A university robotics lab needs a humanoid robot on a wheeled base to greet visitors at open days and technology shows. It recognises a person, copies his gestures, bows, shakes hands, and hands over a bottle or a microphone. It need not walk, but it must sidestep while facing its guest. It works indoors on level tile, among people, in shows of half an hour. Two students carry it from the van.

The lab builds one a year. It is a middle-priced machine on a teaching budget. The maker is a small sheet-metal and machining shop. There is no money for moulds or press tools, and students assemble and repair the robot with hand tools.

The lab supplies the computer (197 × 197 × 36 mm, on its own 230 V lead), the depth camera (276 × 60 × 38 mm, 12 V) and a 24 V lead-acid charger.

| Target | Limit |
|---|---|
| Number built | 1 a year |
| Height, arms hanging | 1.5 m at most |
| Width, arms hanging | 700 mm at most, for doors |
| Mass | 40 kg at most |
| Load in each hand | 0.5 kg, a 65 mm bottle |
| Reach, torso upright | fingertips 150 mm or more past the front of the base, 0.9 to 1.1 m above the floor |
| Travel | any direction without turning first, 0.2 m/s or more |
| Torso's swing in a bow | 20° or more, in 4 s or less |
| Push at shoulder height | stays standing at 20 % of its weight |
| Running time | 30 min on 24 V batteries |
| Emergency stop | latching, 0.8 to 1.1 m above the floor; the torso must not drop; releasing it starts nothing |

# The design

**1. Loads that the show sets**

I size the base and legs for 40 kg. A fifth of that weight is a push of 78 N at the shoulders. The arms are sized for 0.5 kg held out level. The parts as drawn come to about 35 kg.

**2. Sidestepping on three wheels**

- Two driven wheels with castors must turn before they can sidestep. Four roller wheels need springing to keep all four on the tiles. Three omni wheels, 120° apart, always all touch, so I take three.
- The base is a triangle with cut corners, with sides of 400 and 200 mm. With the shelf behind it, it is 580 mm long and 600 mm wide. Each 125 mm wheel stands behind a short side, 233 mm from the centre.
- Six sprung ball castors at the corners steady it. They carry about 10 N each and yield 10 N/mm, so they take little load off the wheels.
- With the two rear castors at the skirt's edge like the others, a backward push would tip the robot at (219 − 27)/1,018 = 19 %, less the 2 % or so that the springs let it lean: about 17 %. That lacks 0.03 × 1,018 = 31 mm of footing. The balance point is only estimated, so these two stand about twice that, 60 mm, further back, on a shelf of the floor plate.
- At the point of tipping, all 392 N rest on the shelf, 51 mm behind the frame. Six screws, 12.5 mm inside the frame's edge, hold these 20 N m with 267 N each.
- Each wheel sits on a 12 mm axle in two 6801 bearings, and the gearmotor only turns it. At 40 kg, leaving out the castors, a rear wheel carries about 146 N. The outer bearing then sees 146 × 50.5/25 = 295 N, against a static rating of about 0.9 kN.
- The computer takes the front deck. The legs stand 38 mm behind the centre, which leaves 45 mm between computer and ankles for leads. This costs some stability backward.

**3. Legs that only stand**

Load-bearing leg shells would have to come off for every cable repair. Instead a 40 × 25 × 3 mm aluminium tube stands in each leg, with 1.2 mm covers screwed round it. The push gives 78 N × 0.85 m = 66 N m at the feet, or 33 N m a leg. In the weaker direction, at the lowest screw hole, that is 33,000/2,380 = 14 MPa.

**4. A bow that holds without power**

- I estimate 17 N m at the waist in a full bow, still to be measured. A bus servo stalls at 7 N m. A planetary gearmotor could be driven back by the torso after a stop. A self-locking worm gearmotor holds it.
- The worm motor gives 3.5 N m. A 14-tooth pinion on a 106-tooth wheel makes that 26.5 N m, or 24 after losses. The pinion has a profile shift of 0.3, because 14 plain teeth would be undercut.
- Travel is 10° back and 16° forward, onto two hard stops on the left waist cheek.

**5. Arms worked out from the bottle**

The elbow lies 138 mm below the shoulder, the wrist flange 125 mm further, and the grip 150 mm beyond that. With estimated masses of 1.0, 0.6 and 0.4 kg for upper arm, forearm and hand:

- Elbow: 9.81 × (0.6 × 0.07 + 0.4 × 0.22 + 0.5 × 0.275) = 2.6 N m.
- Shoulder: 9.81 × (1.0 × 0.08 + 0.6 × 0.208 + 0.4 × 0.358 + 0.5 × 0.413) = 5.4 N m.

| Axis | Needs, N m | Drive | Gives, N m |
|---|---|---|---|
| Wheel | 1.3 (40 kg × 0.8 m/s² × 2/3 × 0.0625 m) | 42 mm planetary | 5 |
| Waist | 17, estimate | worm and spur gear | 24 |
| Shoulder pitch | 5.4 | 3 N m planetary, 3:1 belt | 8.5 |
| Shoulder roll | 5.4 | four-stage planetary | 8 |
| Upper-arm twist, elbow | 2.6 | bus servo | 3.5 |
| Forearm twist | under 0.5 | bus servo | 3.5 |
| Neck pan, tilt | 1 at most | bus servo | 3.5 |

Two 92 mm roll gearmotors, end to end on the pitch axes, would need 184 mm between torso plates that stand 154 mm apart. So the pitch motors lie below the shoulders and drive by belt. One lies further forward and one further back, so they pass each other.

The five twist joints share one pattern: a servo, a spindle and two 6804 bearings. The bearings carry the bending and the servo carries only torque.

**6. One servo closes five digits**

A servo for each finger doesn't fit: five cases 20 mm wide need 100 mm side by side, and the palm is 83 mm at its widest. One servo in the palm winds five lines on a drum. A spring in each line lets the other digits go on closing after one has touched. Torsion springs open the knuckles. A 0.5 kg bottle at a friction of 0.3 needs 4.9/(2 × 0.3) = 8 N of squeeze.

**7. Power, stop and leads**

- Two 12 V, 7 Ah batteries give 168 Wh. They lie low in the base, 35 mm forward along their sides, against the torso's weight. The lab's charger plugs into the rear skirt, behind a 3 A fuse; its plug and current are still to be asked.
- Converters in the backpack give 12 V for bus servos and camera, and 7.4 V for the grip servos.
- An inverter on the rear deck gives the computer its 230 V. It is fed ahead of the stop relays, so the computer runs on after a stop.
- The stop button latches until twisted, and has two contacts, each dropping its own relay. Releasing it starts nothing, because a separate start button must close the relays. A 10 ohm resistor across the motor supply then brakes wheels and shoulders.
- Each arm's leads leave the torso's side in one wrapped bow of 328 mm, clipped at both ends. Full pitch and roll take up 308 mm.
- Bought parts: motors, servos, wheels, castors, belts, pulleys, bearings, springs, converters, inverter, batteries and gloves.

**Making one without tooling**

- Metal covers and folded brackets: 5052 sheet of 1.2, 2 or 3 mm, laser cut and bent on a radius equal to the thickness.
- Base frame: 25 mm square tube, sawn and TIG welded.
- Bearing seats: turned or milled 6061, but milled acetal for the idlers of the elbows and the neck tilt.
- Drive axles and waist pinion: 42CrMo4, turned, with broached sockets for the motor shafts.
- Palms, fingers and mask: sintered PA12, since their curved forms would otherwise need moulds.
- Skirts, visor and trim: laser-cut acrylic.

**Assembly and service**

1. Weld the base frame, fit the deck and bolt on the finished legs.
2. Build wheels, castors, batteries and boards on the floor plate, and screw it in from below. Then fit the skirts.
3. Fit pelvis plate, waist cheeks and gear. Lower the torso frame over them and slide in the trunnions by hand.
4. Fit neck, torso panels, backpack, chest and hip skirt.
5. Bolt on each shoulder yoke, hang the arm in it, push in the roll shaft and add its motor.
6. Fit head, computer and inverter.

The shop welds, and presses in bearings, dowels, finger pins and board standoffs. Hand tools do for the rest. Skirts and body covers come off with screws. Each battery lifts out over the lower frame tube, behind its own skirt panel.

**Check against the brief**

| Target | Verdict |
|---|---|
| One a year | Met: no moulds or press tools |
| Height | Met: 1,354 mm at worst, torso upright and head nodding 22° |
| Width | Met: 600 mm |
| Mass | To be tested: about 35 kg as drawn, not weighed |
| Carrying by two | Not shown: about 18 kg each, but the model has no handles; places to grip must be fixed before release |
| Load in hand | Arm torques met; the squeeze on bottle, microphone and a guest's hand must be worked out, then tested |
| Reach | Met: 522 − 333 = 189 mm past the base with the arm on its 7° roll stop, about 1.04 m up, and 176 mm at 0.9 m |
| Travel | Met by calculation: 290°/s on a 125 mm wheel is 0.32 m/s, any way |
| Bow | Met by calculation, if it starts leaning back: 26° of travel, of which only 16° lies forward of upright; 20° takes 2.5 s at 8°/s |
| Push | Backward met by calculation: (279 − 27)/1,018 = 25 %, less the 2 % or so that the castor springs let it lean, makes about 23 %. The balance point is only estimated. In a full bow, a push out over a slanting side is likely missed: its castors stand 219 mm from the centre, and 219/1,018 = 21.5 %, less the 2 %, is too little once the bow brings the balance point to the centre. Straight forward, over the front wheel at 233 mm, isn't worked out |
| Running time | To be tested: half the charge allows 168 W on average, of which the computer takes up to 85/0.85 = 100 W through the inverter. That leaves 68 W for all the rest |
| Stop | Height met: 0.92 to 0.98 m up over the whole bow. The worm's hold and the relay circuit are to be tested |
| Recognising, copying | Not shown: the model has no software for it, which must be written and tried |
| Cost | Not costed: parts and shop hours must be priced, and the lab asked for its budget |

What these choices cost, open until each remedy is in:

- Standing the push costs bulk: the shelf makes the base 580 mm long instead of 520. A guest behind the robot can catch a foot on it, so its edge must be marked with yellow tape, which the model doesn't show.
- After a stop the arms sink, as they have no brakes. The resistor doesn't slow the elbows' servos, so how fast a loaded forearm drops must be worked out.
- Both arms out level and loaded add up to 11 N m at the waist. With a full bow that makes about 28 N m, more than its 24, so the controller must block the two together, also when it copies a guest.
- Either hand can reach the face; the controller must keep them apart.

Hazards that I don't accept:

- With its front lip 18 mm below the waist axis, the hip skirt would be nearly 8 mm from the torso at full bow, and under 1 mm at full lean back, so a small child's fingertip could get in. So the lip rises to 2.5 mm below the axis, where the gap stays between 1.6 and 3.2 mm through the whole bow. The back lip keeps 1.2 to 3.9 mm. Beside the torso's front corners, though, the skirt still leaves openings of 111 − 92 = 19 mm, and in a full bow the lower edges of the torso's sides come down there to the height of the lip. These sides must reach as far down in front as they do at the back, and the skirt must close up to within 4 mm of them.
- A mains lead for the computer would trail behind the robot, and guests could trip over it. So the inverter feeds the computer from the robot's batteries.

Still open:

- Pushes forward and to the sides in a full bow. The balance point must be worked out there, and the four front castors moved out, on shelves like the rear two. This and a test hold up the release, because a fall can hurt a guest.
- The openings at the front corners of the hip skirt, which the model still has. They hold up the release too, because they can crush a child's finger.
- The running time with the inverter. If 68 W is too little for the rest of the robot, it needs larger batteries and room for them, which the model doesn't have.

design.py (build123d, millimetres) builds the pieces and their assembly, and ends with product, the parts list, where each made piece names the folder of its shop programs. Part 1 of 5:

FILE: design.py
"""University humanoid on a three-wheel omnidirectional base. It faces -x; its right side is +y."""
import functools
import itertools
import math

from build123d import *


X, Y, Z = Vector(1, 0, 0), Vector(0, 1, 0), Vector(0, 0, 1)

# ---- Pose, in degrees from upright with hanging arms, and what each axis can do
LEAN, NOD = 9, 9
POSE = {"left": dict(pitch=12, roll=7, twist=0, elbow=-13, wrist=0, grip=0), "right": dict(pitch=95, roll=7, twist=41, elbow=-3, wrist=0, grip=41)}
TRAVEL = dict(waist=(-10, 16), pan=(-60, 60), tilt=(-15, 35), pitch=(-30, 140), roll=(7, 100), twist=(-80, 80), elbow=(-15, 120), wrist=(-80, 80), grip=(0, 80))
SIDES = {"left": -1, "right": 1}

# ---- Sheet and holes
SKIN, STOUT, HEAVY = 1.2, 2, 3  # covers, links, brackets; each is bent on a radius of its thickness
CORNER, LIP, LIP_HOLE, RELIEF = 2, 16, 9, 4  # free corners, flange depth, its screws from the edge, its ends from a corner
CLEAR = {3: 3.4, 4: 4.5, 5: 5.5, 6: 6.6}
COVER_HOLE, COVER_PILOT, FRAME_HOLE, FRAME_PILOT = 3.2, 2.2, 4.3, 3  # for tapping screws 2.9 and 3.9
CLINCH_D, CLINCH_L, SINK_D = 4.2, 10, 6.8
LEAD_IN = 0.5
EDGE_BREAK = 0.25  # on both faces of the metal panels that are too large to tumble; it is cut, and not drawn
DOWEL, DOWEL_OUT, DOWEL_TIGHT, DOWEL_FREE, DOWEL_DEPTH = (4, 12), 4.5, 3.98, 4.02, 10  # ISO 2338, pressed into one piece and free in the other
DOWEL_SLOT = 1  # at the waist, the second dowel of each pair stands in a slot that is so much longer, along the line of the two
CLIP_W, CLIP_T, CLIP_BEND, CLIP_HOLE, CLIP_LEGS, CLIP_REACH = 10, 1.2, 1, 4.4, 2.6, 8  # P-clips: band, hole, both legs, from the cable to the screw
CLIPS = {"Harness clip": 12, "Lead clip": 5}

# ---- Base: an equilateral triangle with cut corners
LONG, SHORT, DECK_Z, SKIRT_Z, SKIRT_T = 400, 200, 160, 35, 3
LONG_R, SHORT_R = (LONG + 2 * SHORT) / 12 ** 0.5, (2 * LONG + SHORT) / 12 ** 0.5
LONG_WAYS, SHORT_WAYS = (0, 120, 240), (180, 300, 60)
TUBE, TUBE_WALL, DECK_T, FLOOR_T, FLOOR_Z = 25, 1.5, 2, 4, 33
RING_Z = (FLOOR_Z + TUBE / 2, DECK_Z - DECK_T - TUBE / 2)
UPRIGHT_L, UPRIGHT_Y = RING_Z[1] - RING_Z[0] - TUBE, 68
RAIL_X = (SKIRT_T + TUBE - SHORT_R, LONG_R - SKIRT_T - TUBE)
SKIRT_SCREW_Y, DECK_SCREW_Y = {LONG: 84, SHORT: 76}, {LONG: 128, SHORT: 40}
LAMPS = [(12, 118), (-12, 118), (22, 98), (-22, 98), (0, 78)]  # y, z: four blue, one red
SWITCH_AT, SWITCH_D, SWITCH_BODY = (-100, 105), 12, (34, 20, 24)
CHARGE_AT, CHARGE_D = (40, 95), 12
WHEEL_D, WHEEL_R, WHEEL_WEB, WHEEL_PCD, WHEEL_PILOT, WHEEL_SLOT = 125, 233, 6, 32, 20, (46, 126)
ROLLERS, ROLLER_D, ROLLER_L, ROLLER_ROW = 9, 19, 24, 10.5
DRIVE_R, BRACKET_W, BRACKET_FOOT, BRACKET_TOP, BRACKET_HOLES = 204, 80, 50, 26, [(x, y) for x in (-16, -38) for y in (-31, 31)]
HUB_D, HUB_FLANGE, WHEEL_HOUSING = 22, (44, 6), (44, 27, 6)
BATTERY, BATTERY_R, STRAP_W, STRAP_FOOT, STRAP_TAB = (94, 151, 65), 152, 25, 22, 18  # a 12 V 7 Ah block on its side, which passes out between the frame's rings
BATTERY_AHEAD = 35  # each battery lies so far forward along its side, against the torso's weight
CASTOR_Y, CASTOR_D, CASTOR_BALL, CASTOR_EARS = 168, 24, 15, (38, 2.5)  # sprung ball castors at the six corners, which run on the ground and steady it; the front four are flush with the skirt
SHELF, SHELF_Y, SHELF_SCREW_Y = 60, 195, (148, 168)  # the floor runs on so far behind the rear skirt, and carries the two rear castors there; its half width; its further screws to the frame
CASTOR_H, CASTOR_HOUSING, CASTOR_LIP = FLOOR_Z - FLOOR_T, 22, 1.5  # as it stands, with 10 N on the ball
CASTOR_HEAD, CASTOR_NOSE, CASTOR_TRAVEL = (20, 7), (17, 5), (0.2, 3)  # diameter and length of the plunger's two steps; its travel out to the lip and in to its stop
FLOOR_WINDOW_D = 150
BOARDS, BOARD_T, BOARD_HOLE, BOARD_MARGIN = {"Wheel board": (100, 80), "Drive board": (100, 80), "Power board": (110, 100)}, 1.6, 3.2, 5
DRIVE_PLUGS = {"motor 1": (-26, 34), "motor 2": (0, 34), "motor 3": (26, 34), "pot 1": (45, 23), "pot 2": (45, 11.5), "pot 3": (45, 0), "bus in": (45, -11.5), "bus out": (45, -23),
               "24 V in": (-44, 20), "24 V out": (-44, 5), "servo supply": (-28, -33), "arm": (-6, -33), "neck": (12.5, -33), "grip": (29, -33), "USB": (-16, -8)}
POWER_PLUGS = {"battery": (-38, 33), "switch": (4, 33), "converters": (-40, 13), "base": (-40, -5), "torso": (-40, -23), "stop": (30, -43), "lamps": (10, -43), "charge": (-24, 45), "inverter": (40, 5)}
MAIN_FUSE_AT, MAIN_FUSE_PEG = (-17, 33), 2.4
BASE_BOARDS = {"Wheel board": (140, 48), "Power board": (145, -56)}
DECK_PASS, DECK_PASS_D = [(60, -35), (60, 35), (-48, 0), (185, -98)], 24  # cable ways, wide enough for a USB plug
RAIL_CLIP_X = (-40, -190)  # hold the lamps' leads away from the front wheel
COMPUTER, COMPUTER_R, COMPUTER_AT = (197, 197, 36), 35, (-172, 0)
INVERTER, INVERTER_AT, PLUG, TAPE = (95, 150, 55), (160, 0), (46, 48, 42), (40, 0.6, 20)  # the tape's width, thickness and feet

# ---- Legs: x from the post, z from the deck
LEG_X, LEG_Y, LEG_W = 38, 70, 115  # the width lies between the side plates
ANKLE_FRONT, ANKLE_BACK, KNEE_BACK, HIP_BACK = (-68, 27), (58, 53), (35, 286), (92, 455)
KNEE_LOW, KNEE_NOTCH, KNEE_HIGH, HIP_FRONT = (-95, 254), (-76, 280), (-96, 308), (-68, 480)
KNEE_NOSE_X, KNEE_NOSE_Z, KNEE_SCREW = -110, (270, 292), (-64, 281)
THIGH_TOP, CROTCH_Z = 530, 446
POST, POST_WALL, LEG_PLATE, LEG_BOLT_X = (40, 25), 3, (100, 40, 8), 38
PELVIS_Z, PELVIS, PELVIS_PASS = 610, (100, 180, 5), (22, 30, 24)  # underside, size, cable holes
LEG_H = PELVIS_Z - DECK_Z
LEG_STANDOFFS, ANKLE_STANDOFF = [(9, 405), (12, 283), (-4, 88)], (10, 30)  # thigh, knee, shin
LEG_STANDOFF_L, PACK_STANDOFF_L = (LEG_W - POST[1]) / 2, 60

# ---- Hip skirt
HIP_Y = LEG_Y + LEG_W / 2 + 2 * SKIN
HIP_LOW, HIP_FOLD, HIP_TOP, HIP_TOP_Y = 672, 692, 728, 100
HIP_TAIL, HIP_REAR_X, HIP_FRONT_X, HIP_APRON_Z = 169, (156, 132), -60, 622
HIP_SCREWS, COD = [(48, 680), (-10, 662)], (65, 34, 530)  # half widths and lower edge of the cod piece
HIP_LIPS = [(-24, 697.5), (127, 703)]  # front and back; they follow the torso through its bow, too closely for a finger, but the skirt's front corners beside the torso are still open

# ---- Waist
WAIST_Z, CHEEK_T, CHEEK_R, CHEEK_FOOT, CHEEK_WINDOW = 700, 12, 28, (96, 12), (-50, 36)
CHEEK_DOWEL_X, HORN_X = 20, (14, 22)  # the two horns of the left cheek stop the worm bracket at each end of the bow
CHEEK_H = WAIST_Z - PELVIS_Z - PELVIS[2]
MODULE, PINION_TEETH, WHEEL_TEETH, BACKLASH, GEAR_W, GEAR_PCD, GEAR_PILOT = 1, 14, 106, 0.08, 8, 44, 24
GEAR_C = MODULE * (PINION_TEETH + WHEEL_TEETH) / 2
SHIFT, GEAR_SPIGOT = 0.3, (GEAR_PILOT - 0.05, 3)  # profile shift: plus on the pinion, minus on the wheel
PINION_SEATS, PINION_FACE = (10, 33.5), (16, 27)  # where its bearings and its teeth lie, from the motor's face
TRUNNION_FLANGE, TRUNNION_PILOT, TRUNNION_PCD = (38, 4), 16, 28
WORM_Y, WORM_SHAFT, WORM_BOSS, WORM_HOLES, WORM_SINK = -38.5, 15, 13, [(x, y) for x in (13, -35) for y in (-15, 15)], (8, 10.5)
WORM_BLOCK, WORM_SLOT, WORM_FEET, WORM_DOWELS = (22, 38, 102), (15, 28, 76), [(-15, 83), (15, 83)], [(0, 43.5), (0, 96)]  # half width, bottom, top; the slot for the wheel
POT_D, POT_H, POT_EARS, POT_BORE = 26, 7, 36, 8

# ---- Torso: x and z from the waist axis
FRONT, BACK, TOP = -58, 84, 363
CHEST_Y, CREASE_Z, WAIST_Y, WAIST_EDGE, BELLY = 130, 270, 92, 15, (76, -40)
TAIL_Z, SIDE_TAIL = -24, [(30, -10), (24, WAIST_EDGE)]  # the back and the sides reach down into the hip skirt
PLATE_Y, PLATE_T, BAR, BAR_H, BRIDGE_T = 77, 6, 16, 10, 3
BAR_SPOTS, BAR_HOLE_Y = [(BACK - SKIN - BAR / 2, 330), (BACK - SKIN - BAR / 2, 110), (FRONT + SKIN + BAR / 2, 136)], 55
PLATE_WINDOWS = [(14, 153, 92, 74), (60, 264, 22, 88), (-37, 290, 22, 76), (46, 88, 28, 34)]  # x, z, width, height
BRIDGE_SCREWS = (-42, 14, 68)
SIDE_SCREWS = {"back": (345, 310, 200, 100), "front": (200, 60), "wing": (282, 297)}
HARNESS_AT, HARNESS_D, STEM_HOLE = (12, 150), 22, 56
CHEST_X, CHEST_Z, CHEST_TOP, CHEST_TIP = -110, (191, 342), (-69, 371), (80, 95, 55)
PACK_Y, PACK_Z = 88, (96, 345)
UPPER_TRIM, LOWER_TRIM = [(87, 343), (138, 336), (117, 296), (87, 305)], [(87, 194), (117, 189), (111, 100), (87, 98)]
FLAP_Y, FLAP_ROOT, FLAP_TIP, FLAP_LOW = 70, 88, (135, 60), 44
PACK_BOARDS, PACK_PASS, PACK_CLIP = [(-43, 268), (43, 268)], (30, 204, 24), (131, 180)  # only the clips' screws are seen
CONVERTERS = {"Bus converter": ((74, 74, 32), 84, (-27, 152), Y), "Grip converter": ((56, 54, 24), 66, (51, 154), Z)}  # case, its ears' distance, place, the way of the ears
STOP_AT, START_AT, BUTTON_D = (130, 251), (-30, 328), 16  # on the backpack, 0.9 to 1 m above the floor: x, z on its right wall and y, z on its back

# ---- Shoulder
SHOULDER, ARM_AHEAD = (6, 187, 318), 20  # the pitch axis, and how far the arm hangs in front of it
HOUSING, HOUSING_NECK, HOUSING_WALL, HOUSING_PCD = (58, 50), (48, 14), 6, 50
SHAFT_D, SHAFT_COLLAR, SHAFT_HEAD, SHAFT_THREAD, SHAFT_CAP = 20, 26, 4, 18, 4
KEYS, KEY_Y = {20: (6, 45, 3.5, 2.8), 16: (5, 28, 3, 2.3), 12: (4, 16, 2.5, 1.8)}, 118.5  # DIN 6885 by shaft: width, length, depth in shaft and in hub
BELT_PITCH, BELT_TEETH, BELT_W, BELT_C, BELT_Y = 5, 70, 15, 91.4, 102  # HTD 5M
PULLEY_TEETH, PULLEY_FACE, PULLEY_HUB, PULLEY_FLANGE, BELT_SLOT = (16, 48), 17, (36, 11), (28, 1.5), 3
MOTOR_LEAN = {"left": -13, "right": 13}  # of each belt's run from the upright
CARRIER_D, CARRIER_FLANGE, CARRIER_SCREWS = 36, (66, 4), [(x, y) for x in (-25, 25) for y in (-8, 8)]  # its screws lie inside the belt's loop and beyond it
YOKE_H, YOKE_X, YOKE_IN, YOKE_WEB, YOKE_EAR, YOKE_TIP, STEM_W = 40, (-40, 60), 43, 8, 10, 24, 34
STEM_END = SHOULDER[1] - BELT_Y - PULLEY_FACE / 2 - PULLEY_HUB[1]
EAR_TIP, EAR_SCREW_Z, EAR_DOWEL_Z, ROLL_SHAFT_D, ROLL_COUPLING, ROLL_SCREW = 20, 6, 15, 16, (38, 44.5), 10
GEARBOX_COVER, GEARBOX_SCREW_Z = (48, 34), 14  # over the roll motor's gearbox: its length and depth; its screws in the motor ear's edge
ROLL_STOP_Z = -14  # there the arm's edge meets a screw head on the front ear, which keeps the thumb off the hip
SHIM = (16, 21.95, 0.5)  # DIN 988, between the roll motor's boss and the outer ring of the bearing in front of it
ARM_HUB, CAP_X, CAP_Z, CAP_FOLD, CAP_SCREWS = (40, 28), (-29, 43), (-6, 40), 10, [(x, z) for x in (-14, 14) for z in (6, 28)]

# ---- Gearmotors: diameter, gearbox, can, encoder, shaft, boss, bolt circle, thread
MOTORS = {"Wheel": (42, 50, 67, 14, 22, 25, 35, 4), "Pitch": (36, 39.5, 57, 14, 20, 22, 28, 3), "Roll": (36, 46, 46, 0, 25, 22, 28, 3)}
MOTOR_SHAFT, MOTOR_FLAT, MOTOR_PILOT = 8, 7, 3
D_BORE, D_FLAT, D_LENGTH, D_MOUTH, D_UNDERCUT = 8.05, 3.05, 12, 8.2, (8.5, 3)  # the socket for such a shaft, and behind it the room into which the broach runs out
BEARINGS = {"6004": (20, 42, 12, 27), "6001": (12, 28, 8, 17.1), "6804": (20, 32, 7, 23.8), "6801": (12, 21, 5, 14.9), "608": (8, 22, 7, 12.5)}  # bore, outside, width, inner ring
SEATS = {size: round(bearing[1] - 0.01, 2) for size, bearing in BEARINGS.items()}  # N7, a light press fit
SLIDING = 0.02  # comes off a journal that slides into its bearings

# ---- Axle of a wheel or small pulley: it runs in two bearings of its own, and the gearmotor only turns it. z from the motor's face
AXLE_D, AXLE_COLLAR, AXLE_LIP, AXLE_START, AXLE_SEATS, AXLE_END, AXLE_KEY_Z, AXLE_THREAD = 12, 14.8, 18, 3.5, (5.5, 30.5), 60, 50.5, 14
AXLE_HOUSING_L, AXLE_WASHER = AXLE_SEATS[1] + BEARINGS["6801"][2], (5.3, 15, 2)
HUB_END = AXLE_END + 0.5  # the end screw clamps hub, inner rings and spacer against the collar
PITCH_FACE_Y = BELT_Y - AXLE_KEY_Z

# ---- Bus servo and the twist unit that five joints share
SERVO, SERVO_END, SERVO_HOLES = (50, 35, 38), 14, [(x, y) for x in (18, 31) for y in (-13.5, 13.5)]
HORN_D, HORN_H, HORN_PCD, HORN_HOLE, HORN_PILOT = 24, 5, 13, 26, (8, 2)
BLOCK_X, BLOCK_W, BLOCK_H, BLOCK_LIP, BLOCK_SINK = (-22, 37), 52, 26, (27, 3), (6, 6)
BLOCK_WINDOW = (26.5, 14)  # x and diameter of a hole that lightens it
BLOCK_SCREWS = {"long": 24.5, "short": -15, "z": (-6, -20)}
RING_H, SPINDLE_COLLAR, TWIST_STACK = 4, 23, 36  # the stack reaches from the servo's face to the screw heads
SPINDLES = {"Arm": (56, HEAVY), "Wrist": (40, 0), "Neck": (48, STOUT)}  # flange, and the sheet that lies on it
FORK_SCREW_Y, NECK_SCREW_Y = 21, 18  # screws near the flange's rim

# ---- Arm
ARM_Y, ARM_TOP, ARM_SIDE_TOP, ARM_SEAM, ARM_BLOCK_Z, ELBOW_Z = 39, 40, -22, 4.5, -64, -138
ARM_RIB = [(ARM_Y, 32), (24, 32), (12, 20), (12, ARM_SIDE_TOP)]  # the outer shell's flanges, up beside the hub
FORK_Y, FORK_X, FORK_WEB, FORK_END = 31, 28, 16, -22  # inner half width
ELBOW_COVER_Z, ELBOW_COVER_SCREWS = (12, 47), [(-16, 27), (16, 27)]  # on each cheek, up over the spindle's flange
FOREARM_FRONT, FOREARM_END, FOREARM_BLOCK_Z = -24, -124, -98
FOREARM_BACK, FOREARM_SHOULDER, TONGUE = [(42, -124), (56, -50)], (51, -28), (19, 16)
IDLER_T, IDLER_HOLE, IDLER_COLLAR, IDLER_FLOAT = BLOCK_W - SERVO[2], 18, 11, 0.5  # the pin floats in its bearing, and takes up the fork's width
ARM_SLOT, ARM_SLOT_Z, ARM_CLIP = (44, 18), -54, (18, -58)  # for the harness
STRAP_X, STRAP_Z = -20, (-41, -58)
FOREARM_RELIEF = [(STRAP_X, -66), (FOREARM_FRONT, -74)]  # the walls' front edges pass the upper arm's corners when the elbow is shut and the arm twists

# ---- Hand: x to the back, y to the palm, z down from the wrist flange
PALM_ROWS = [(0, -26, 26, -23, 24, 16), (42, -29, 29, -26, 25.5, 16), (84, -36, 35, -21, 20, 15), (126, -42, 41, -14, 14, 11.5), (168, -40, 39, -10.5, 10.5, 8)]
PALM_WALL, PALM_HOLLOW, GLOVE_T, GLOVE_HEM, GLOVE_END, WRIST_SCREW_Z = 2.2, (13, 136), 1.2, 1.5, 149, -4.5
CUFF_SEAM, CUFF_BEAD = (53, 57), 0.8  # where the glove's cuff is sewn on, and how far the seam stands out
GRIP_AT, GRIP_HOLES, GRIP_OUTLET = (4, -32), [(x, y) for x in (-34.85, 14.65) for y in (-5, 5)], (4.6, -22)  # standard servo; its lead's sleeve
COVER_Y, COVER_DEPTH, COVER_SCREWS = 17, (14, 76), [(-20.5, -36), (20.5, -36)]  # the lid over drum and servo
FAIRLEAD_AT, FAIRLEAD_T, FAIRLEAD_RIM = (15, -73.5), 5, 3.5  # y and z of the eyes in this wall, which lead the fingers' tendons clear of the servo
EYE_X, EYE_D, EYE_FLARE, EYE_SLIT = {"index": -4, "middle": 2, "ring": 8, "little": 14}, 2, 4, 1  # set away from the thumb, so that each line's spring passes its boss
DRUM_D, DRUM_THUMB, DRUM_RIM, DRUM_WALL, DRUM_GROOVE, DRUM_Z, TENDON_D = 14, 8, 22, 1.1, 1.6, 12.1, 0.6
SPLINE, SPLINE_PLAY, DRUM_SOCKET = (25, 5.9, 5.3), 0.04, 3.3  # servo spline 25T: teeth, across their tips and roots
DRUM_H, DRUM_SINK = 3 * DRUM_WALL + 2 * DRUM_GROOVE, (6.2, 1.7)  # diameter and depth
FINGER, KNUCKLE_R, KNUCKLE_GAP, TONGUE_W, FINGER_PIN = (17, 16), 4.4, 0.3, 10.4, 2
RETURN_SPRING, RETURN_LEG, RETURN_ROOM = (0.7, 6, 5.3), (10, 1.5), 6.2  # in each knuckle: wire, diameter, width; leg and its hole; width of its room
LINE_SPRING, LINE_SPRING_GAP, KNOT = (0.8, 6, 19), 6, (4, 6)  # in each tendon: wire, diameter, length; how far it lies from the digit's hole with the hand open; the pocket of its knot
TENDON_HOLE, TENDON_Y = 1.5, {"Finger root": (3, 6), "Base link": (6, 4.6), "Middle link": (4.6, 3.6), "Tip link": (3.6, 3.6)}  # its lever at each end: the first knuckle closes first
LINKS, ROOT_L, PEG = {"Base link": 40, "Middle link": 25, "Tip link": 23}, 10, (11, 15, 12)
DIGITS = {"index": (-30, 0, 163, 10, 0, 0), "middle": (-10, 0, 165, 2, 0, 0), "ring": (9.5, 0, 162, 0, 0, 0), "little": (29, 0, 153, -1, 0, 0),
          "thumb": (-28, 22, 92, 8, 68, 180)}  # seat x, y, depth; splay, lift, turn
THUMB_BOSS, THUMB_EYE, GRIP_LEAD = (23, 14), (9, 17), (25, 9)
FIST = 73  # with each knuckle bent so far, thumb and fingers of the empty hand meet
DIGIT_LINKS = {**{name: list(LINKS) for name in DIGITS}, "little": ["Middle link", "Middle link", "Tip link"], "thumb": ["Base link", "Tip link"]}

# ---- Neck and head: x and z from the tilt axis
NECK_PASS, NECK_PASS_D = 46, 16  # for the tilt servo's lead
NECK_X, TILT_Z, PEDESTAL_D, PEDESTAL_SCREWS, NECK_W = 15, 94, 52, [(0, 21), (0, -21), (-21, 0)], 44
FACE_X, CHIN, BROW, ROOF_X, ROOF_Z, CHEEK_X = -53, (35, -34), (100, 113), -33, 125, 25  # chin and brow: half width, height
SKULL_Y, SKULL_X, SKULL_LOW, SKULL_R, PEAK_X, SKULL_SCREWS = 75, 86, 2, 30, 104, (36, 49)
SKULL_BACK_SCREWS = [(-14, 62), (14, 62)]
CAMERA, CAMERA_AT = (60, 276, 38), (-12, 90)
LENS_Y, LENS_HOLE = (-38, 12, 38), 24  # projector, colour and infrared lens
CAMERA_SCREWS, CAMERA_STANDOFF_L = [(x, y) for x in (-30, 6) for y in (-15, 15)], 25
CRADLE_Z = CAMERA_AT[1] - CAMERA[2] / 2 - CAMERA_STANDOFF_L
VISOR = [(-72, 76), (72, 76), (84, 106), (0, 100), (-84, 106)]
MASK_ROWS, MASK_SCREWS = [(-32, 22, 7, 12), (62, 68, 16, 26), (73, 73, 30, 3)], [(-9, 34), (9, 34)]  # z, half width at the face and at the ridge, depth
MASK_RIM = 1  # its flanks end in a land, not in a feather edge
MASK_CHEEK, MASK_CHEEK_T = [(66, 60), (53, 10, 1), (42, 30), (50, 60)], 5  # y, z: a pointed plate on each side of the mask
CREST, CREST_TAB = [(-30, 0), (-28, 7), (74, 58), (46, 30), (57, 16), (25, 9), (29, 0)], (-15, 15, 5)


# ======== Features ========
UP = (Align.CENTER, Align.CENTER, Align.MIN)
DOWN = (Align.CENTER, Align.CENTER, Align.MAX)
FLIP = Rot(180, 0, 0)


def spot(point, normal, x=None):
    """A place on a face, with z along its normal."""
    return Location(Plane(Vector(point), x_dir=x, z_dir=normal))


def ring_of(pcd, count=4, start=45):
    return [(pcd / 2 * math.cos(a), pcd / 2 * math.sin(a)) for a in (math.radians(start + 360 * k / count) for k in range(count))]


def holes(spots, d, depth):
    with Locations(*spots):
        Hole(d / 2, depth)


def outline(points, plane=Plane.XY, radius=0):
    """A closed sketch through points (x, y) or (x, y, corner radius)."""
    with BuildSketch(plane) as sketch:
        Polygon(*[p[:2] for p in points], align=None)
        for p in points:
            if r := (p[2] if len(p) > 2 else radius):
                fillet(sketch.vertices().sort_by_distance((*p[:2], 0))[0], r)
    return sketch.sketch


def turned(points):
    """Revolves a section of (diameter, z) or (diameter, z, chamfer) about z."""
    with BuildSketch(Plane.XZ) as section:
        Polygon(*[(p[0] / 2, p[1]) for p in points], align=None)
        for d, z, size in [p for p in points if len(p) > 2]:
            chamfer(section.vertices().sort_by_distance((d / 2, z, 0))[0], size)
    revolve(section.sketch, Axis.Z)


def sides_of(wall):
    return list(zip(wall, wall[1:] + wall[:1]))


def normal_of(wall):
    return sum((a.cross(b) for a, b in sides_of(wall)), Vector()).normalized()


def flange(a, b, way, depth=LIP, inset=RELIEF):
    """The wall that hangs from the edge a-b toward way."""
    along = (Vector(b) - Vector(a)).normalized()
    a, b, way = Vector(a) + along * inset, Vector(b) - along * inset, (way - along * way.dot(along)).normalized()
    return [a, b, b + way * depth, a + way * depth]


def fold(t, outward, *walls):
    """Sheet metal: each wall is a polygon on the outer face, joined by a bend to the earlier wall whose edge it shares. A fourth number rounds a corner."""
    radii = {tuple(Vector(*tuple(p)[:3])): tuple(p)[3] for wall in walls for p in wall if len(tuple(p)) > 3}
    walls = [[Vector(*tuple(p)[:3]) for p in wall] for wall in walls]
    if normal_of(walls[0]).dot(outward) < 0:
        walls[0].reverse()

    def shared(one, other):
        for i, (a, b) in enumerate(sides_of(one)):
            way = (b - a).normalized()
            for j, (c, d) in enumerate(sides_of(other)):
                low, high = sorted(((c - a).dot(way), (d - a).dot(way)))
                if (c - a).cross(way).length + (d - a).cross(way).length < 0.01 and min(high, (b - a).length) - max(low, 0) > 1:
                    return i, j, (d - c).dot(way) > 0

    bends, setback = [], {}
    for k in range(1, len(walls)):
        parent = next(m for m in range(k) if shared(walls[m], walls[k]))
        if shared(walls[parent], walls[k])[2]:
            walls[k].reverse()
        i, j, _ = shared(walls[parent], walls[k])
        a, b = sides_of(walls[parent])[i]
        way, n1, n2 = (b - a).normalized(), normal_of(walls[parent]), normal_of(walls[k])
        convex, angle = n2.dot(way.cross(n1)) > 0, n1.get_angle(n2)
        setback[parent, i] = setback[k, j] = (2 * t if convex else t) * math.tan(math.radians(angle / 2))
        bends.append((parent, i, k, j, way, n1, n2, convex, angle))
    flats = []
    for k, wall in enumerate(walls):
        n, corners, edges = normal_of(wall), [], sides_of(wall)
        for i, p in enumerate(wall):
            before, after = (edges[i - 1][1] - edges[i - 1][0]).normalized(), (edges[i][1] - edges[i][0]).normalized()
            s0, s1, sine = setback.get((k, (i - 1) % len(wall)), 0), setback.get((k, i), 0), before.cross(after).dot(n)
            corners.append((p + (after * s0 - before * s1) / sine, 0 if s0 or s1 else radii.get(tuple(p), CORNER)))
        plane = Plane(wall[0], x_dir=edges[0][1] - edges[0][0], z_dir=n)
        flats.append([p for p, _ in corners])
        extrude(outline([(*tuple(plane.to_local_coords(p))[:2], r) for p, r in corners], plane), t, dir=-n)
    for parent, i, k, j, way, n1, n2, convex, angle in bends:
        (a, b), (c, d) = sides_of(flats[parent])[i], sides_of(flats[k])[j]
        a, b = a + way * max(0, (d - a).dot(way)), a + way * min((b - a).length, (c - a).dot(way))
        revolve(Face(Wire.make_polygon([a, b, b - n1 * t, a - n1 * t])), Axis(a + n1 * (-2 * t if convex else t), n1.cross(n2)), angle)


def at_y(y, points):
    return [(p[0], y, *p[1:]) for p in points]


def at_x(x, points):
    return [(x, *p) for p in points]


def across(a, b, half):
    """The wall that runs from a to b, given as (x, z), and half to each side in y."""
    return [(a[0], -half, a[1]), (a[0], half, a[1]), (b[0], half, b[1]), (b[0], -half, b[1])]


def both(points):
    """An outline of (y, z) from its right half."""
    return [*points, *[(-p[0], *p[1:]) for p in reversed(points) if p[0]]]


def beside(a, b, share, way):
    """The screw of the flange on the edge a-b, given as (x, z), at that share of its length; way: 1 to the back, -1 to the front."""
    a, b = Vector(a), Vector(b)
    along = (b - a).normalized()
    return tuple(a + (b - a) * share + Vector(along.Y, -along.X) * way * LIP_HOLE)[:2]


def gear_outline(teeth, shift, plane):
    """Involute teeth, 20 degrees, with a tooth on the x axis."""
    pitch = MODULE * teeth / 2
    base, root, tip = pitch * math.cos(math.radians(20)), pitch - (1.25 - shift) * MODULE, pitch + (1 + shift) * MODULE
    involute = lambda r: math.tan(math.acos(min(base / r, 1))) - math.acos(min(base / r, 1))
    half = lambda r: ((math.pi / 2 + 2 * shift * math.tan(math.radians(20))) * MODULE - BACKLASH) / (2 * pitch) + involute(pitch) - involute(r)
    polar = lambda r, a: (r * math.cos(a), r * math.sin(a))
    radii = [root + (tip - root) * k / 6 for k in range(7)]
    step = 2 * math.pi / teeth
    with BuildLine() as tooth:
        Spline(*[polar(r, -half(r)) for r in radii])
        ThreePointArc(polar(tip, -half(tip)), polar(tip, 0), polar(tip, half(tip)))
        Spline(*[polar(r, half(r)) for r in reversed(radii)])
        ThreePointArc(polar(root, half(root)), polar(root, step / 2), polar(root, step - half(root)))
    with BuildSketch(plane) as sketch:
        make_face([edge.rotate(Axis.Z, 360 * k / teeth) for k in range(teeth) for edge in tooth.edges()])
    return sketch.sketch


def keyed_bore(plane, d):
    """Shaft bore with its keyway toward x, DIN 6885."""
    with BuildSketch(plane) as sketch:
        Circle(d / 2)
        Rectangle(d / 2 + KEYS[d][3], KEYS[d][0], align=(Align.MIN, Align.CENTER))
    return sketch.sketch


def key_place(d, z, way=X):
    """The floor of a keyseat in a shaft on z."""
    return spot(way * (d / 2 - KEYS[d][2]) + Z * z, way, Z)


def keyseat(d, z, way=X):
    with BuildSketch(Plane(key_place(d, z, way))) as seat:
        SlotOverall(KEYS[d][1], KEYS[d][0])
    extrude(seat.sketch, d / 2, mode=Mode.SUBTRACT)


def dowel_seats(pairs, depth):
    """For each pair of dowels a hole that locates, and a slot that only keeps the piece from turning."""
    holes([hole for hole, _ in pairs], DOWEL_FREE, depth)
    with BuildSketch() as slots:
        for hole, slot in pairs:
            with Locations(slot):
                SlotCenterToCenter(DOWEL_SLOT, DOWEL_FREE, rotation=X.get_angle(Vector(slot) - Vector(hole)))
    extrude(slots.sketch, depth, mode=Mode.SUBTRACT)


def drive_socket(face, shaft):
    """Takes the flatted shaft of a gearmotor, of that length, whose face lies there."""
    end = shaft + 0.5
    with BuildSketch(Plane(face).offset(end)) as section:
        Circle(D_BORE / 2)
        with Locations((D_FLAT, 0)):
            Rectangle(D_BORE, D_BORE, align=(Align.MIN, Align.CENTER), mode=Mode.SUBTRACT)
    extrude(section.sketch, -D_LENGTH, mode=Mode.SUBTRACT)
    with Locations(face * Pos(0, 0, end)):
        Cylinder(D_UNDERCUT[0] / 2, D_UNDERCUT[1], align=UP, mode=Mode.SUBTRACT)
    if end - D_LENGTH > AXLE_START:
        holes([face], D_MOUTH, end - D_LENGTH)


# ======== Screw places that two pieces share ========
def hexagon(inset):
    a, b = LONG_R - inset, SHORT_R - inset
    half = (2 * b - a) / 3 ** 0.5
    return [tuple(Vector(a, y).rotate(Axis.Z, way))[:2] for way in LONG_WAYS for y in (-half, half)]


BASE_SIDES = [(LONG, LONG_R, way) for way in LONG_WAYS] + [(SHORT, SHORT_R, way) for way in SHORT_WAYS]
FRAME_SPOTS = [Rot(0, 0, way) * Pos(r - SKIRT_T - TUBE / 2, s * DECK_SCREW_Y[size]) for size, r, way in BASE_SIDES for s in (-1, 1)]
SHELF_SPOTS = [Pos(LONG_R - SKIRT_T - TUBE / 2, s * y) for y in SHELF_SCREW_Y for s in (-1, 1)]
BRACKET_SPOTS = [Rot(0, 0, way) * Pos(DRIVE_R + x, y) for way in SHORT_WAYS for x, y in BRACKET_HOLES]
BATTERY_PLACES = [Rot(0, 0, way) * Pos(BATTERY_R, s * BATTERY_AHEAD, 0) for way, s in zip(LONG_WAYS[1:], (1, -1))]
STRAP_SPOTS = [Pos(0, s * (BATTERY[1] / 2 + STRAP_FOOT * 0.65)) for s in (-1, 1)]
CASTOR_PLACES = [Rot(0, 0, way) * Pos(LONG_R - CASTOR_D / 2 + SHELF * (way == 0), s * CASTOR_Y, CASTOR_H) * FLIP for way in LONG_WAYS for s in (-1, 1)]
CASTOR_SPOTS = [Pos(0, s * CASTOR_EARS[0] / 2) for s in (-1, 1)]
BOARD_SPOTS = {name: [Pos(a * (x / 2 - BOARD_MARGIN), b * (y / 2 - BOARD_MARGIN)) for a in (-1, 1) for b in (-1, 1)] for name, (x, y) in BOARDS.items()}
LEG_BOLTS = [(LEG_X + a * LEG_BOLT_X, s * LEG_Y) for s in (-1, 1) for a in (-1, 1)]
PELVIS_DOWELS = [[(a * CHEEK_DOWEL_X, s * LEG_Y) for a in (-1, 1)] for s in (-1, 1)]
SHIN_SCREWS = [beside(ANKLE_FRONT, KNEE_LOW, k, 1) for k in (0.12, 0.85)]
THIGH_SCREWS = [beside(KNEE_HIGH, HIP_FRONT, k, 1) for k in (0.15, 0.7)]
CALF_SCREWS = [beside(ANKLE_BACK, KNEE_BACK, k, -1) for k in (0.12, 0.91)] + [beside(KNEE_BACK, HIP_BACK, k, -1) for k in (0.12, 0.7, 0.86)]
POT_SPOTS = [(-POT_EARS / 2, 0), (POT_EARS / 2, 0)]
HORN_SPOTS = ring_of(HORN_PCD)
PACK_BOARD_PLACES = [spot((BACK - SKIN, y, z), X, Z) for y, z in PACK_BOARDS]
CONVERTER_PLACES = {name: spot((BACK, *at), X, way) for name, (_, _, at, way) in CONVERTERS.items()}
CONVERTER_SPOTS = {name: [Pos(s * ears / 2, 0, 0) for s in (-1, 1)] for name, (_, ears, _, _) in CONVERTERS.items()}
PACK_X = BACK + PACK_STANDOFF_L + SKIN
PACK_POSTS = [spot((BACK, s * BAR_HOLE_Y, z), X) for s in (-1, 1) for _, z in BAR_SPOTS[:2]]
BUTTON_PLACES = {"Stop button": spot((STOP_AT[0], PACK_Y, STOP_AT[1]), Y, Z), "Start button": spot((PACK_X, *START_AT), X, Y)}
RAIL_CLIPS = [spot((x, -LEG_Y, RING_Z[1] - TUBE / 2), -Z, -Y) for x in RAIL_CLIP_X]
TORSO_CLIPS = {s: spot((BAR_SPOTS[2][0] + BAR / 2 + LEG_STANDOFF_L, s * BAR_HOLE_Y, BAR_SPOTS[2][1]), X, -Z) for s in (-1, 1)}
ARM_CLIPS = {s: spot((ARM_CLIP[0], -s * ARM_Y, ARM_CLIP[1]), -s * Y, Z) for s in (-1, 1)}  # the harness comes in squarely from behind
PACK_CLIPS = {s: spot((PACK_CLIP[0], s * (PACK_Y - SKIN), PACK_CLIP[1]), -s * Y, X) for s in (-1, 1)}
EAR_Y = -YOKE_IN - YOKE_WEB / 2
ROLL_STOP = Vector(0, ARM_RIB[-1][0] - 3.5, ROLL_STOP_Z).rotate(Axis.X, TRAVEL["roll"][0])  # the head is 7 across
GEARBOX_SCREWS = [(YOKE_X[1] - YOKE_EAR / 2, s * GEARBOX_SCREW_Z) for s in (-1, 1)]
FLAP_SCREWS = [(s * 40, FLAP_ROOT + LIP_HOLE + 1) for s in (-1, 1)]
CHEST_SCREWS, CHEST_TIP_SCREW = [(CHEST_Y + SKIN - LIP_HOLE - 1, z) for z in (205, 328)], ((CHEST_TIP[0] + CHEST_TIP[1]) / 2 - 4, CHEST_TIP[2] - LIP_HOLE)
HIP_FRONT_SCREW, HIP_REAR_SCREW = (HIP_FRONT_X + LIP_HOLE + 1, 642), (HIP_REAR_X[1] + LIP_HOLE, (HIP_LOW + HIP_FOLD) / 2)


def flank(sides, points, y):
    """Screws at (x, z) on the faces at +y and -y."""
    return [spot((x, s * y, z), s * Y) for s in sides for x, z in points]


def torso_y(z):
    return min(CHEST_Y, WAIST_Y + (CHEST_Y - WAIST_Y) * (z - WAIST_EDGE) / (CREASE_Z - WAIST_EDGE))


def on_torso(s, x, z, lift=0):
    normal = Vector(0, s, 0 if z > CREASE_Z else (WAIST_Y - CHEST_Y) / (CREASE_Z - WAIST_EDGE)).normalized()
    return spot(Vector(x, s * torso_y(z), z) + normal * lift, normal)


def torso_screws(s, edge):
    return [on_torso(s, BACK - LIP_HOLE if edge == "back" else FRONT + LIP_HOLE, z, SKIN * (edge == "wing")) for z in SIDE_SCREWS[edge]]


def motor_at(side):
    """Axis of a shoulder pitch motor, as (x, z) in the torso."""
    a = math.radians(MOTOR_LEAN[side])
    return SHOULDER[0] + BELT_C * math.sin(a), SHOULDER[2] - BELT_C * math.cos(a)


def carrier_at(side, lift=0):
    """On a torso plate, flat, with x along the belt's run."""
    return Pos(*motor_at(side), lift) * Rot(0, 0, 90 + MOTOR_LEAN[side])


def block_screws(which, lift, rows=(0, 1)):
    return flank((-1, 1), [(BLOCK_SCREWS[which], BLOCK_SCREWS["z"][k]) for k in rows], BLOCK_W / 2 + lift)


def digit_seat(name, palm=1):
    x, y, depth, splay, lift, turn = DIGITS[name]
    return Pos(x, palm * y, -depth) * Rot(palm * lift, splay, 0) * Rot(0, 0, palm * turn + 90 * (1 - palm))


ARM_BLOCK = Pos(0, 0, ARM_BLOCK_Z) * Rot(0, 0, 90)
FOREARM_BLOCK = Pos(0, 0, FOREARM_BLOCK_Z)
FOREARM_SCREWS = [FOREARM_BLOCK * p for p in block_screws("long", STOUT, (0,)) + block_screws("short", STOUT, (1,))]
HINGE_SERVO = spot((0, BLOCK_W / 2, 0), Y, -Z)  # the servo of elbow and neck tilt, hanging from its axis
HINGE_SCREWS = [(y, -x) for x, y in SERVO_HOLES]
STRAP_SCREW = [(STRAP_X + LIP_HOLE + 1, sum(STRAP_Z) / 2)]
WRIST_SCREWS = [spot((s * (SPINDLES["Wrist"][0] / 2 + 4), 0, WRIST_SCREW_Z), s * X) for s in (-1, 1)]
WEDGE = math.tan(math.radians(TRAVEL["grip"][1] / 2 + 1))  # of the two faces that close on the palm side of a knuckle
RETURN_X, RETURN_Y = (RETURN_SPRING[2] - RETURN_SPRING[0]) / 2, (RETURN_SPRING[0] - RETURN_SPRING[1]) / 2  # where the spring's legs leave its coil


# ======== Base ========
def frame_tube(size):
    half = size / 2 - SKIRT_T * math.tan(math.radians(30))
    inner = half - TUBE * math.tan(math.radians(30))
    with BuildPart() as tube:
        extrude(outline([(TUBE / 2, -half), (TUBE / 2, half), (-TUBE / 2, inner), (-TUBE / 2, -inner)]), TUBE / 2, both=True)
        Box(TUBE - 2 * TUBE_WALL, size, TUBE - 2 * TUBE_WALL, mode=Mode.SUBTRACT)
        holes([spot((TUBE / 2, s * SKIRT_SCREW_Y[size], 0), X) for s in (-1, 1)], FRAME_PILOT, 4)
        holes([(0, s * DECK_SCREW_Y[size], TUBE / 2) for s in (-1, 1)], FRAME_PILOT, 4)
        if size == LONG:  # all are drilled alike, and the lower rear one holds the shelf
            holes([(0, s * y, TUBE / 2) for y in SHELF_SCREW_Y for s in (-1, 1)], FRAME_PILOT, 4)
    return tube.part


def make_long_tube():
    return frame_tube(LONG)


def make_short_tube():
    return frame_tube(SHORT)


def make_upright():
    with BuildPart() as tube:
        with BuildSketch():
            Rectangle(TUBE, TUBE)
            Rectangle(TUBE - 2 * TUBE_WALL, TUBE - 2 * TUBE_WALL, mode=Mode.SUBTRACT)
        extrude(amount=UPRIGHT_L)
        holes([spot((-TUBE / 2, 0, UPRIGHT_L / 2), -X)], FRAME_PILOT, 4)  # vent for welding
    return tube.part


def make_rail():
    with BuildPart() as tube:
        with BuildSketch(Plane.YZ.offset(RAIL_X[0])):
            Rectangle(TUBE, TUBE)
            Rectangle(TUBE - 2 * STOUT, TUBE - 2 * STOUT, mode=Mode.SUBTRACT)
        extrude(amount=RAIL_X[1] - RAIL_X[0])
        holes([(x, 0, TUBE / 2) for x, _ in LEG_BOLTS[:2]], CLEAR[6], STOUT)
        holes([(x, 0, -TUBE / 2) for x, _ in LEG_BOLTS[:2]], 11, STOUT)  # the screws' heads pass through
        holes([(x, 0, -TUBE / 2) for x in RAIL_CLIP_X], FRAME_PILOT, STOUT)
    return tube.part


def make_deck():
    with BuildPart() as deck:
        extrude(outline(hexagon(0), radius=CORNER), -DECK_T)
        holes(FRAME_SPOTS, FRAME_HOLE, DECK_T)
        holes(LEG_BOLTS, CLEAR[6], DECK_T)
        holes(DECK_PASS, DECK_PASS_D, DECK_T)
    return deck.part


def make_floor():
    with BuildPart() as floor:
        with BuildSketch():
            add(outline(hexagon(SKIRT_T), radius=CORNER))
            add(outline([(LONG_R - TUBE, -SHELF_Y), (LONG_R + SHELF, -SHELF_Y, 12), (LONG_R + SHELF, SHELF_Y, 12), (LONG_R - TUBE, SHELF_Y)]))
            Circle(FLOOR_WINDOW_D / 2, mode=Mode.SUBTRACT)
            with PolarLocations(WHEEL_R, 3, SHORT_WAYS[0]):
                RectangleRounded(*WHEEL_SLOT, 5, mode=Mode.SUBTRACT)
            with Locations(*BATTERY_PLACES):
                RectangleRounded(BATTERY[0] - 24, BATTERY[1] - 30, 12, mode=Mode.SUBTRACT)
        extrude(amount=-FLOOR_T)
        holes(FRAME_SPOTS + SHELF_SPOTS, FRAME_HOLE, FLOOR_T)
        holes(BRACKET_SPOTS + [b * p for b in BATTERY_PLACES for p in STRAP_SPOTS] + [Pos(0, 0, -FLOOR_Z) * c * p for c in CASTOR_PLACES for p in CASTOR_SPOTS], 4, FLOOR_T)
        holes([Pos(*at) * p for name, at in BASE_BOARDS.items() for p in BOARD_SPOTS[name]], CLINCH_D, FLOOR_T)
    return floor.part


def skirt(size):
    """A skirt panel, flat: x across, y is the height above the floor."""
    with BuildSketch() as sketch:
        with Locations((0, (SKIRT_Z + DECK_Z - DECK_T) / 2)):
            Rectangle(size - 2 * SKIRT_T * math.tan(math.radians(30)) - 0.4, DECK_Z - DECK_T - SKIRT_Z - 0.4)
        with Locations(*[(s * SKIRT_SCREW_Y[size], z) for s in (-1, 1) for z in RING_Z]):
            Circle(FRAME_HOLE / 2, mode=Mode.SUBTRACT)
    return sketch.sketch


def make_long_skirt():
    with BuildPart() as panel:
        extrude(skirt(LONG), SKIRT_T)
    return panel.part


def make_short_skirt():
    with BuildPart() as panel:
        extrude(skirt(SHORT), SKIRT_T)
    return panel.part


def make_front_skirt():
    with BuildPart() as panel:
        extrude(skirt(SHORT), SKIRT_T)
        holes(LAMPS, 5.1, SKIRT_T)
    return panel.part


def make_rear_skirt():
    with BuildPart() as panel:
        extrude(skirt(LONG), SKIRT_T)
        holes([SWITCH_AT], SWITCH_D + 0.2, SKIRT_T)
        holes([CHARGE_AT], CHARGE_D + 0.2, SKIRT_T)
    return panel.part


def make_motor_bracket():
    low, half = FLOOR_Z - WHEEL_D / 2, BRACKET_W / 2
    with BuildPart() as bracket:
        fold(HEAVY, X, at_x(HEAVY, both([(half, low), (half, BRACKET_TOP, 18)])), across((HEAVY, low), (-BRACKET_FOOT, low), half))
        holes([spot((0, 0, 0), X)], WHEEL_HOUSING[1] + 0.3, HEAVY)
        holes([spot((0, y, z), X) for y, z in ring_of(MOTORS["Wheel"][6])], CLEAR[4], HEAVY)
        holes([(x, y, low) for x, y in BRACKET_HOLES], CLEAR[4], HEAVY)
    return bracket.part


def axle_housing(kind, outside):
    """The gearmotor is screwed to z = 0, centred by its boss; a bearing goes in from each end."""
    (boss, pcd, thread), seat, inner = MOTORS[kind][5:], SEATS["6801"], AXLE_SEATS[0] + BEARINGS["6801"][2]
    turned([(boss, 0, LEAD_IN), *outside, (seat, AXLE_HOUSING_L, LEAD_IN), (seat, AXLE_SEATS[1]), (AXLE_LIP, AXLE_SEATS[1]), (AXLE_LIP, inner), (seat, inner), (seat, MOTOR_PILOT, 0.3), (boss, MOTOR_PILOT)])
    holes(ring_of(pcd), CLEAR[thread], AXLE_HOUSING_L)


def make_wheel_housing():
    d, nose, length = WHEEL_HOUSING
    with BuildPart() as housing:
        axle_housing("Wheel", [(d, 0, LEAD_IN), (d, AXLE_HOUSING_L - length, LEAD_IN), (nose, AXLE_HOUSING_L - length), (nose, AXLE_HOUSING_L, LEAD_IN)])
    return housing.part


def make_drive_axle():
    d = AXLE_D - SLIDING
    with BuildPart() as axle:
        turned([(0, AXLE_START), (AXLE_COLLAR, AXLE_START, LEAD_IN), (AXLE_COLLAR, AXLE_SEATS[0]), (d, AXLE_SEATS[0]), (d, AXLE_END, LEAD_IN), (0, AXLE_END)])
        drive_socket(Location(), MOTORS["Wheel"][4])
        keyseat(AXLE_D, AXLE_KEY_Z)
        holes([(0, 0, AXLE_END)], 5, AXLE_THREAD)
    return axle.part


def make_axle_spacer():
    return spacer(AXLE_D, AXLE_COLLAR, AXLE_SEATS[1] - AXLE_SEATS[0] - BEARINGS["6801"][2])


def make_wheel_hub():
    """z counts from the motor's face."""
    (d, t), start, pilot = HUB_FLANGE, AXLE_HOUSING_L, WHEEL_PILOT - 0.05
    web = start - WHEEL_HOUSING[2] + WHEEL_R - DRIVE_R - WHEEL_WEB / 2
    with BuildPart() as hub:
        turned([(AXLE_D, start, 0.3), (AXLE_COLLAR, start), (AXLE_COLLAR, start + 1), (HUB_D, start + 1, LEAD_IN), (HUB_D, web - t), (d, web - t, LEAD_IN), (d, web, LEAD_IN), (pilot, web), (pilot, HUB_END, LEAD_IN), (AXLE_D, HUB_END)])
        extrude(keyed_bore(Plane.XY, AXLE_D), HUB_END, mode=Mode.SUBTRACT)
        holes([(x, y, web) for x, y in ring_of(WHEEL_PCD)], 4, t)
    return hub.part

def make_battery_strap():
    half, side, w, top = BATTERY[1] / 2 + SKIN + 0.2, BATTERY[0] / 2 + SKIN + 0.2, STRAP_W / 2, BATTERY[2] + SKIN
    run = lambda a, b: [(-w, *a), (w, *a), (w, *b), (-w, *b)]
    cross = [(a * x, a * y, top) for a in (1, -1) for x, y in ((side, -w), (side, w), (w, w), (w, half), (-w, half), (-w, w))]
    with BuildPart() as strap:
        fold(SKIN, Z, cross, *[run((s * half, top), (s * half, SKIN)) for s in (-1, 1)], *[run((s * half, SKIN), (s * (half + STRAP_FOOT), SKIN)) for s in (-1, 1)],
             *[flange((s * side, -w, top), (s * side, w, top), -Z, STRAP_TAB, 0) for s in (-1, 1)])
        holes(STRAP_SPOTS, CLEAR[4], 2 * SKIN)
    return strap.part


def circuit_board(name):
    with BuildPart() as board:
        with BuildSketch():
            Rectangle(*BOARDS[name])
        extrude(amount=BOARD_T)
        holes(BOARD_SPOTS[name], BOARD_HOLE, BOARD_T)
        if name == "Power board":
            holes([MAIN_FUSE_AT], MAIN_FUSE_PEG, BOARD_T)
    return board.part


def make_wheel_board():
    return circuit_board("Wheel board")


def make_drive_board():
    return circuit_board("Drive board")


def make_power_board():
    return circuit_board("Power board")


# ======== Legs and hip skirt ========
def make_leg_post():
    with BuildPart() as post:
        with BuildSketch(Plane.XY.offset(LEG_PLATE[2])):
            Rectangle(*POST)
            Rectangle(POST[0] - 2 * POST_WALL, POST[1] - 2 * POST_WALL, mode=Mode.SUBTRACT)
        extrude(amount=LEG_H - 2 * LEG_PLATE[2])
        holes(flank((1,), [*LEG_STANDOFFS, ANKLE_STANDOFF], 0), 4, POST[1])
    return post.part


def make_leg_plate():
    with BuildPart() as plate:
        with BuildSketch():
            RectangleRounded(*LEG_PLATE[:2], 6)
        extrude(amount=LEG_PLATE[2])
        holes([(s * LEG_BOLT_X, 0) for s in (-1, 1)], 6, LEG_PLATE[2])
    return plate.part


def leg_side(top, hip_screws):
    on_thigh = lambda a, b: (a[0] + (b[0] - a[0]) * (top - a[1]) / (b[1] - a[1]), top)
    upper = [HIP_BACK, (HIP_BACK[0], top)] if top > HIP_BACK[1] else [on_thigh(KNEE_BACK, HIP_BACK)]
    with BuildPart() as side:
        extrude(outline([ANKLE_FRONT, ANKLE_BACK, KNEE_BACK, *upper, on_thigh(KNEE_HIGH, HIP_FRONT), KNEE_HIGH, KNEE_NOTCH, KNEE_LOW], radius=CORNER), SKIN)
        holes([*SHIN_SCREWS, *THIGH_SCREWS, *CALF_SCREWS, KNEE_SCREW], COVER_HOLE, SKIN)
        holes(LEG_STANDOFFS, CLEAR[4], SKIN)
        if hip_screws:
            holes([(x - LEG_X, z - DECK_Z) for x, z in hip_screws], COVER_PILOT, SKIN)
    return side.part


def make_leg_outer():
    return leg_side(THIGH_TOP, HIP_SCREWS)


def make_leg_inner():
    return leg_side(CROTCH_Z, [])


def leg_flanges(a, b, way):
    return [flange(*at_y(s * LEG_W / 2, [a, b]), way) for s in (-1, 1)]


def leg_front(a, b, screws):
    with BuildPart() as front:
        fold(SKIN, -X, across(a, b, LEG_W / 2), *leg_flanges(a, b, X))
        holes(flank((-1, 1), screws, LEG_W / 2), COVER_PILOT, 2 * SKIN)
    return front.part


def make_shin_front():
    return leg_front(ANKLE_FRONT, KNEE_LOW, SHIN_SCREWS)


def make_thigh_front():
    return leg_front(KNEE_HIGH, HIP_FRONT, THIGH_SCREWS)


def make_calf():
    with BuildPart() as calf:
        fold(SKIN, X, across(ANKLE_BACK, KNEE_BACK, LEG_W / 2), *leg_flanges(ANKLE_BACK, KNEE_BACK, -X))
        holes(flank((-1, 1), CALF_SCREWS[:2], LEG_W / 2), COVER_PILOT, 2 * SKIN)
    return calf.part


def make_thigh_back():
    start = (KNEE_BACK[0] + 0.2, KNEE_BACK[1] + 0.6)
    with BuildPart() as back:
        fold(SKIN, X, across(start, HIP_BACK, LEG_W / 2), across(HIP_BACK, (HIP_BACK[0], THIGH_TOP), LEG_W / 2), *leg_flanges(start, HIP_BACK, -X))
        holes(flank((-1, 1), CALF_SCREWS[2:], LEG_W / 2), COVER_PILOT, 2 * SKIN)
    return back.part


def make_knee_cap():
    low, high, half = (KNEE_NOSE_X, KNEE_NOSE_Z[0]), (KNEE_NOSE_X, KNEE_NOSE_Z[1]), LEG_W / 2
    cheek = [(low[0], low[1] + 1), (high[0], high[1] - 1), (KNEE_HIGH[0], KNEE_HIGH[1] - 3), (KNEE_SCREW[0] + 8, KNEE_HIGH[1] - 3), (KNEE_SCREW[0] + 8, KNEE_LOW[1] + 3), (KNEE_LOW[0], KNEE_LOW[1] + 3)]
    with BuildPart() as cap:
        fold(SKIN, -X, across(low, high, half), across(high, (KNEE_HIGH[0] - 1, KNEE_HIGH[1] - 0.5), half - 3.5), across(low, (KNEE_LOW[0] - 1, KNEE_LOW[1] + 0.5), half - 3.5), at_y(half, cheek), at_y(-half, cheek))
        holes(flank((-1, 1), [KNEE_SCREW], half), COVER_PILOT, 2 * SKIN)
    return cap.part


def ankle(s):
    (x0, z0), (x1, z1), y = (ANKLE_FRONT[0] + 2, ANKLE_FRONT[1] - 1), (ANKLE_BACK[0] - 2, ANKLE_BACK[1] - 1.5), s * (LEG_W / 2 + SKIN)
    with BuildPart() as sleeve:
        fold(SKIN, s * Y, at_y(y, [(x0, 0), (x1, 0), (x1, z1), (x0, z0)]), *[at_x(x, [(y, 0), (-y, 0), (-y, z), (y, z)]) for x, z in ((x0, z0), (x1, z1))])
        holes(flank((s,), [ANKLE_STANDOFF], abs(y)), CLEAR[4], 2 * SKIN)
    return sleeve.part


def make_left_ankle():
    return ankle(-1)


def make_right_ankle():
    return ankle(1)


def hip_side(s):
    lower = at_y(s * HIP_Y, [(HIP_TAIL, HIP_LOW), (HIP_REAR_X[0], HIP_FOLD), (HIP_FRONT_X, HIP_FOLD), (HIP_FRONT_X, HIP_APRON_Z), (HIP_FRONT_X + 25, HIP_APRON_Z), (30, HIP_LOW)])
    with BuildPart() as side:
        fold(SKIN, s * Y, lower, [lower[1], lower[2], *at_y(s * HIP_TOP_Y, [(5, HIP_TOP), (HIP_REAR_X[1] - 3, HIP_TOP)])])
        holes(flank((s,), [*HIP_SCREWS, HIP_FRONT_SCREW, HIP_REAR_SCREW], HIP_Y), COVER_HOLE, 2 * SKIN)
    return side.part


def make_left_hip_plate():
    return hip_side(-1)


def make_right_hip_plate():
    return hip_side(1)


def make_hip_front():
    half, top, (x, z) = HIP_Y - SKIN, 660, HIP_LIPS[0]
    lip = [(HIP_FRONT_X, half - 3.5, top), (HIP_FRONT_X + (x - HIP_FRONT_X) * (HIP_FOLD - top) / (z - top), half - 3.5, HIP_FOLD), (x, half - 8.5, z)]  # it narrows under the slope of the side plates
    with BuildPart() as front:
        fold(SKIN, -X, at_x(HIP_FRONT_X, both([(half, top), (half, HIP_APRON_Z), (COD[0], HIP_APRON_Z - 6), COD[1:]])), [*lip, *[(a, -b, c) for a, b, c in reversed(lip)]],
             *[flange((HIP_FRONT_X, s * half, top), (HIP_FRONT_X, s * half, HIP_APRON_Z), X, LIP + 2) for s in (-1, 1)])
        holes(flank((-1, 1), [HIP_FRONT_SCREW], half), COVER_PILOT, 2 * SKIN)
    return front.part


def make_hip_back():
    x, half = HIP_REAR_X[1], HIP_Y - 2 * SKIN
    with BuildPart() as back:
        fold(SKIN, X, across((x, HIP_LOW), (x, HIP_FOLD), half), across((x, HIP_FOLD), HIP_LIPS[1], half - 11),
             *[flange((x, s * half, HIP_LOW), (x, s * half, HIP_FOLD), X, LIP, 2) for s in (-1, 1)])
        holes(flank((-1, 1), [HIP_REAR_SCREW], half), COVER_PILOT, 2 * SKIN)
    return back.part


# ======== Waist ========
def make_pelvis_plate():
    with BuildPart() as plate:
        with BuildSketch():
            RectangleRounded(*PELVIS[:2], 8)
        extrude(amount=PELVIS[2])
        holes([(x - LEG_X, y) for x, y in LEG_BOLTS], CLEAR[6], PELVIS[2])
        dowel_seats(PELVIS_DOWELS, PELVIS[2])
        holes([(PELVIS_PASS[0], s * PELVIS_PASS[1]) for s in (-1, 1)], PELVIS_PASS[2], PELVIS[2])
    return plate.part


def make_waist_cheek():
    """Flat on its inner face, the waist axis at the origin, y upward."""
    foot = CHEEK_FOOT[1] - CHEEK_H

    def half(s, lean):
        inner, outer = [Vector(s * x, WORM_BLOCK[1]).rotate(Axis.Z, lean) for x in HORN_X]
        return [(s * CHEEK_FOOT[0] / 2, -CHEEK_H), (s * CHEEK_FOOT[0] / 2, foot, 2), (s * CHEEK_R, foot, 4.5), (outer.X, outer.Y, 1), (inner.X, inner.Y, 1), (inner.X - s * 5, CHEEK_R - 2, 4.5)]

    with BuildPart() as cheek:
        extrude(outline(half(1, TRAVEL["waist"][0]) + half(-1, TRAVEL["waist"][1])[::-1]), CHEEK_T)
        holes([(0, 0, CHEEK_T)], SEATS["6001"], BEARINGS["6001"][2])
        holes([(0, 0)], GEAR_PILOT, CHEEK_T)
        holes([(0, CHEEK_WINDOW[0])], CHEEK_WINDOW[1], CHEEK_T)
        holes(ring_of(GEAR_PCD), 4, CHEEK_T)
        holes(POT_SPOTS, 3, CHEEK_T)
        holes([spot((s * LEG_BOLT_X, -CHEEK_H, CHEEK_T / 2), -Y) for s in (-1, 1)], CLEAR[6], CHEEK_FOOT[1])
        holes([spot((s * CHEEK_DOWEL_X, -CHEEK_H, CHEEK_T / 2), -Y) for s in (-1, 1)], DOWEL_TIGHT, DOWEL_DEPTH)
    return cheek.part
